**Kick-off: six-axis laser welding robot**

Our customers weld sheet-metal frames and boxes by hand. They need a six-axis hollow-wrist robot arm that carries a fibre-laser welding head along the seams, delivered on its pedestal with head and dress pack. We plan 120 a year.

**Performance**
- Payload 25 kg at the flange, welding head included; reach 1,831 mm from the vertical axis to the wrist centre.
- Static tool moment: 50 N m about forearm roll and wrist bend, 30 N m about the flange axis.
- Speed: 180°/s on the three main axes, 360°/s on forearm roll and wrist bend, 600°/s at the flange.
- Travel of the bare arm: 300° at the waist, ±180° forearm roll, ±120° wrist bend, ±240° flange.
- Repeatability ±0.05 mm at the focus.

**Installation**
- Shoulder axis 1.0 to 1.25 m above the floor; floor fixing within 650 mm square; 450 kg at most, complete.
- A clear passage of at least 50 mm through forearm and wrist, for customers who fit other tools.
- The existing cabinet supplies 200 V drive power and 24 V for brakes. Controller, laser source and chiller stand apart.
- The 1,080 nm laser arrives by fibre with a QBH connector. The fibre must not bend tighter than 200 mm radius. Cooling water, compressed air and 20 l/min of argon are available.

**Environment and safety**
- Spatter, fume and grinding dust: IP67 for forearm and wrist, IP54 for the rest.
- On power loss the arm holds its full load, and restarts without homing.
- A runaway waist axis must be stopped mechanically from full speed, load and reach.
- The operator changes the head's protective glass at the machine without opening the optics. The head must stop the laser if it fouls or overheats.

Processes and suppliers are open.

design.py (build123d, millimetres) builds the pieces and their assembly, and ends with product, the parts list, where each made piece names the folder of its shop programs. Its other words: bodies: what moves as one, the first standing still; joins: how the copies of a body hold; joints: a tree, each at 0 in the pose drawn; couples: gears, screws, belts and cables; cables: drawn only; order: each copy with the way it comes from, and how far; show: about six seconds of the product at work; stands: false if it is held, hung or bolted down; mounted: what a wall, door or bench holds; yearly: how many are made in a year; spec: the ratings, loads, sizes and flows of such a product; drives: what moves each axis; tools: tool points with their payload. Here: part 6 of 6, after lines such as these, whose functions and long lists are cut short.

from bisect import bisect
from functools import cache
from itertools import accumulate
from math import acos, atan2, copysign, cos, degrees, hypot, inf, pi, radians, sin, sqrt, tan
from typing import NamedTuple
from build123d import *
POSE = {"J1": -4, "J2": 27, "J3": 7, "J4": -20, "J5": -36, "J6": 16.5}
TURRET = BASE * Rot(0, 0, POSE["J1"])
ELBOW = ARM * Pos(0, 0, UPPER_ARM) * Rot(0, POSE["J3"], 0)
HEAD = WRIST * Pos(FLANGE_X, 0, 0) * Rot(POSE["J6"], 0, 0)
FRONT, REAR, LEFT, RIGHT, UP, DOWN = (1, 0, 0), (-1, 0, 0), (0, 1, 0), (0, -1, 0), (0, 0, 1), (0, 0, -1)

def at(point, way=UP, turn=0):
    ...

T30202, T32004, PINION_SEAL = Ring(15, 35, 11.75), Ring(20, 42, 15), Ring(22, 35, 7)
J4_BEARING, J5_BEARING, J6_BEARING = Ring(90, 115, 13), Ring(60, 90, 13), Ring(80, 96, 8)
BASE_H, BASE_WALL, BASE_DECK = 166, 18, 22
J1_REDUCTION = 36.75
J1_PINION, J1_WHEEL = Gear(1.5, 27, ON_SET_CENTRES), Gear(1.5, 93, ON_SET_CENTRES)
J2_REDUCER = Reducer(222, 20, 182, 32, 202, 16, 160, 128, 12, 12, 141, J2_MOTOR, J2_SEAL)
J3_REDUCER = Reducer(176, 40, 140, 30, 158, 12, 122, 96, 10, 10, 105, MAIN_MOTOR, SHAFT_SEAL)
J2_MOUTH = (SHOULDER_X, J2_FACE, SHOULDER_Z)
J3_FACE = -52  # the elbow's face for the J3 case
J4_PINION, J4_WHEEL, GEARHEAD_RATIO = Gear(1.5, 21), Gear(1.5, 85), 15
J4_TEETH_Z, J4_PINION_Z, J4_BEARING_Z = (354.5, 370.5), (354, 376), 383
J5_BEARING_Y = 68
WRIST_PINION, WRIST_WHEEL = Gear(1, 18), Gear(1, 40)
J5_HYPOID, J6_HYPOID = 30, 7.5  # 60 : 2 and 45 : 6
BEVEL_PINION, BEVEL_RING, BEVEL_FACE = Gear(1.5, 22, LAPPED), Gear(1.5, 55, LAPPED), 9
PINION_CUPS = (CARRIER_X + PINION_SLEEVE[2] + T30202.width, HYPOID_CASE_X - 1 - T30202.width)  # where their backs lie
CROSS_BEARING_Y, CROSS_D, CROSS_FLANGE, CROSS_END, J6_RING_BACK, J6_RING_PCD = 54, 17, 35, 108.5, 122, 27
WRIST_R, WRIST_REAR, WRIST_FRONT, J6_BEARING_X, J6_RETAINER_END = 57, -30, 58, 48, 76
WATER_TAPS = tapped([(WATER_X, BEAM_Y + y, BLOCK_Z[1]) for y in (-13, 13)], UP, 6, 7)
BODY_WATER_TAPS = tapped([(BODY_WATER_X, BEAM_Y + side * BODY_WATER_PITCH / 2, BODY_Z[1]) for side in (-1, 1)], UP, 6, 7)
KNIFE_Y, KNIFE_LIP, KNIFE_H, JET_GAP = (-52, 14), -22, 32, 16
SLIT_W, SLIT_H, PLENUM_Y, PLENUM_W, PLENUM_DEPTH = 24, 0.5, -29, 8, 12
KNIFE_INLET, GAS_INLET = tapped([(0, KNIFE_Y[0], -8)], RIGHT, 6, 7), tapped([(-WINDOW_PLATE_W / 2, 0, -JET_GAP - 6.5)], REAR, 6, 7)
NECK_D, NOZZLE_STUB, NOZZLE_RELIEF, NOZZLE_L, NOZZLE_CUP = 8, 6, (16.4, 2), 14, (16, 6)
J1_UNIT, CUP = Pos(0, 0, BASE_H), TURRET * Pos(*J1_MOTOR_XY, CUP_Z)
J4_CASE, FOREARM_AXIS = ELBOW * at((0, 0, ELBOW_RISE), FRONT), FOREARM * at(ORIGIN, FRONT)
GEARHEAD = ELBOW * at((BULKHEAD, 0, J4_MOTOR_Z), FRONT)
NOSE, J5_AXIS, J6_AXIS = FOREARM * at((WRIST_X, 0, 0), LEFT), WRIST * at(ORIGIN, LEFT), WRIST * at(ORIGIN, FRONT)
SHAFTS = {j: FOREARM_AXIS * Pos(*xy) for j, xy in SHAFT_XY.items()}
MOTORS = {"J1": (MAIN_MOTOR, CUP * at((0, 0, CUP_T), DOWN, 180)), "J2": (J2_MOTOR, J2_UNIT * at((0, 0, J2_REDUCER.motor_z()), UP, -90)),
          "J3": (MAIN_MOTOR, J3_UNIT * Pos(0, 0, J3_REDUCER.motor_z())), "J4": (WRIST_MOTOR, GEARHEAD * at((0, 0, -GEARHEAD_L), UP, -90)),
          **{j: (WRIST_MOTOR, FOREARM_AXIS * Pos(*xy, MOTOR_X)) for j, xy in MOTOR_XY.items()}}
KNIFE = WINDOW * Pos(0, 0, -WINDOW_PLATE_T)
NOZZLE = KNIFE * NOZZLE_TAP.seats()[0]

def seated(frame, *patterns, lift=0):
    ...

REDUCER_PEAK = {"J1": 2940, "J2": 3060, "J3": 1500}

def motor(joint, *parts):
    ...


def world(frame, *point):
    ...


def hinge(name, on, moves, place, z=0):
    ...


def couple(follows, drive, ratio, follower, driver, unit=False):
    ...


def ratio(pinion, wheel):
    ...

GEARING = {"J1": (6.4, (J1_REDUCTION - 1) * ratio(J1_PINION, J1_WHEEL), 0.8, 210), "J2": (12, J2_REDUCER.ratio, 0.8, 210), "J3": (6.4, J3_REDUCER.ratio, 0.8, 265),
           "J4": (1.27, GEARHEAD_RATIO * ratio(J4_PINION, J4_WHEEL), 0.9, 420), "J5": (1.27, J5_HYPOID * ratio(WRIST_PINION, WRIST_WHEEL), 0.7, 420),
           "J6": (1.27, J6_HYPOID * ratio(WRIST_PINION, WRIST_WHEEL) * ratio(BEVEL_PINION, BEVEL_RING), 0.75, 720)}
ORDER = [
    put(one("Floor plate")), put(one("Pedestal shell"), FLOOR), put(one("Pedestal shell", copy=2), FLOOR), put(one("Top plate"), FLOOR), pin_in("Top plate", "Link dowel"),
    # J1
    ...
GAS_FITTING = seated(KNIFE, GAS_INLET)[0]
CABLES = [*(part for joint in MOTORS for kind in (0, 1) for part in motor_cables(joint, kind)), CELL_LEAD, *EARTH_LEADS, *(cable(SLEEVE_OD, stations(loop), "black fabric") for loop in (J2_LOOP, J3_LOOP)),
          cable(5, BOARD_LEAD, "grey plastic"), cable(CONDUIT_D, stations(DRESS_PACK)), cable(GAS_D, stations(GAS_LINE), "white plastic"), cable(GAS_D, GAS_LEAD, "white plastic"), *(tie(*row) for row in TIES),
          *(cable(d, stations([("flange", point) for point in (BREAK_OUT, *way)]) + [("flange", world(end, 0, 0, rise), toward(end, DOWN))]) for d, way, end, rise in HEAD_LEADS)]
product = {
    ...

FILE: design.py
    "joints": [
        hinge("J1", "base", "turret", TURRET, BASE_H + 32), hinge("J2", "turret", "upper arm", TURRET * at(J2_MOUTH, LEFT)), hinge("J3", "upper arm", "elbow", ELBOW * at((0, J3_FACE, 0), LEFT)),
        hinge("J4", "elbow", "forearm", J4_CASE, J4_BEARING_Z + J4_BEARING.width), hinge("J5", "forearm", "wrist", NOSE, J5_BEARING_Y + 6), hinge("J6", "wrist", "flange", J6_AXIS, J6_BEARING_X + 4),
        hinge("J1 centre gear", "turret", "J1 centre gear", TURRET, BASE_H + 20), hinge("J1 rotor", "turret", "J1 rotor", CUP), hinge("J2 rotor", "turret", "J2 rotor", MOTORS["J2"][1]),
        hinge("J3 rotor", "elbow", "J3 rotor", MOTORS["J3"][1]), hinge("J4 pinion", "elbow", "J4 pinion", GEARHEAD), hinge("J4 rotor", "elbow", "J4 rotor", MOTORS["J4"][1]),
        *(hinge(f"{j} shaft", "forearm", f"{j} shaft", SHAFTS[j], PINION_CUPS[1]) for j in SHAFTS), *(hinge(f"{j} rotor", "forearm", f"{j} rotor", MOTORS[j][1]) for j in SHAFTS),
        hinge("cross shaft", "wrist", "cross shaft", J5_AXIS, CROSS_BEARING_Y + T32004.width / 2),
    ],
    "couples": [
        couple("J1 centre gear", "J1", J1_REDUCTION - 1, "J1 reducer input-1", "J1 reducer carrier-1", True), couple("J1 rotor", "J1 centre gear", -ratio(J1_PINION, J1_WHEEL), "J1 pinion-1", "Centre gear-1"),
        couple("J2 rotor", "J2", -J2_REDUCER.ratio, "J2 reducer input-1", "J2 reducer carrier-1", True), couple("J3 rotor", "J3", J3_REDUCER.ratio, "J3 reducer input-1", "J3 reducer carrier-1", True),
        couple("J4 pinion", "J4", -ratio(J4_PINION, J4_WHEEL), "J4 pinion-1", "J4 ring gear-1"), couple("J4 rotor", "J4 pinion", GEARHEAD_RATIO, "Gearhead sun-1", "Gearhead output-1", True),
        couple("J5 shaft", "J5", J5_HYPOID, "J5 hypoid pinion-1", "J5 hypoid ring-1", True),
        couple("cross shaft", "J6", -ratio(BEVEL_PINION, BEVEL_RING), "Bevel pinion-1", "Bevel ring-1"), couple("J6 shaft", "cross shaft", J6_HYPOID, "J6 hypoid pinion-1", "J6 hypoid ring-1", True),
        *(couple(f"{j} rotor", f"{j} shaft", -ratio(WRIST_PINION, WRIST_WHEEL), f"Wrist pinion-{k}", f"Wrist wheel-{k}") for k, j in enumerate(SHAFTS, 1)),
    ],
    "drives": [{"joint": j, "by": motor(j, "stator", "rotor"), "rated": int(torque * gearing * share), "peak": int(min(2.5 * torque * gearing * share, REDUCER_PEAK.get(j, inf))),
                "speed": speed, "brake": True, **({"with": "J5"} if j == "J6" else {})} for j, (torque, gearing, share, speed) in GEARING.items()],
    "tools": [{"on": "Tool flange-1", "at": world(HEAD, 0, 0, 0), "payload_kg": 25}],
    "cables": CABLES,
    "order": ORDER,
    "show": [{"move": {"J1": -35, "J2": -15, "J3": -10, "J4": 20, "J6": -60}, "seconds": 1.2}, {"move": {"J1": -25, "J2": 14, "J3": -8, "J5": -12}, "seconds": 1},
             {"move": {"J1": 25, "J4": 30}, "seconds": 2, "steady": True}, {"move": {"J1": 60, "J2": -30, "J3": -20, "J4": 110, "J5": 20, "J6": 220}, "seconds": 1.6},
             {"move": {j: 0 for j in POSE}, "seconds": 1.6}],
    "stands": False,
    "mounted": ["Floor plate-1"],
    "spec": {"grams": 250000 + 127000 + 7000,
             "volts": 200,
             "flows": [*({"of": "water", "bar": 4, "in": world(flow, 0, 0, 8), "out": world(back, 0, 0, 8), "bore": 2.5} for flow, back in (seated(HEAD, taps) for taps in (WATER_TAPS, BODY_WATER_TAPS))),
                       {"of": "air", "bar": 6, "in": world(seated(KNIFE, KNIFE_INLET)[0], 0, 0, 8), "out": world(KNIFE, 0, KNIFE_LIP - 1, -SLIT_H / 2), "bore": 0.4},
                       {"of": "argon", "bar": 0.5, "in": world(GAS_FITTING, 0, 0, 8), "out": world(NOZZLE, 0, 0, NOZZLE_L - 2), "bore": 2}]},
}
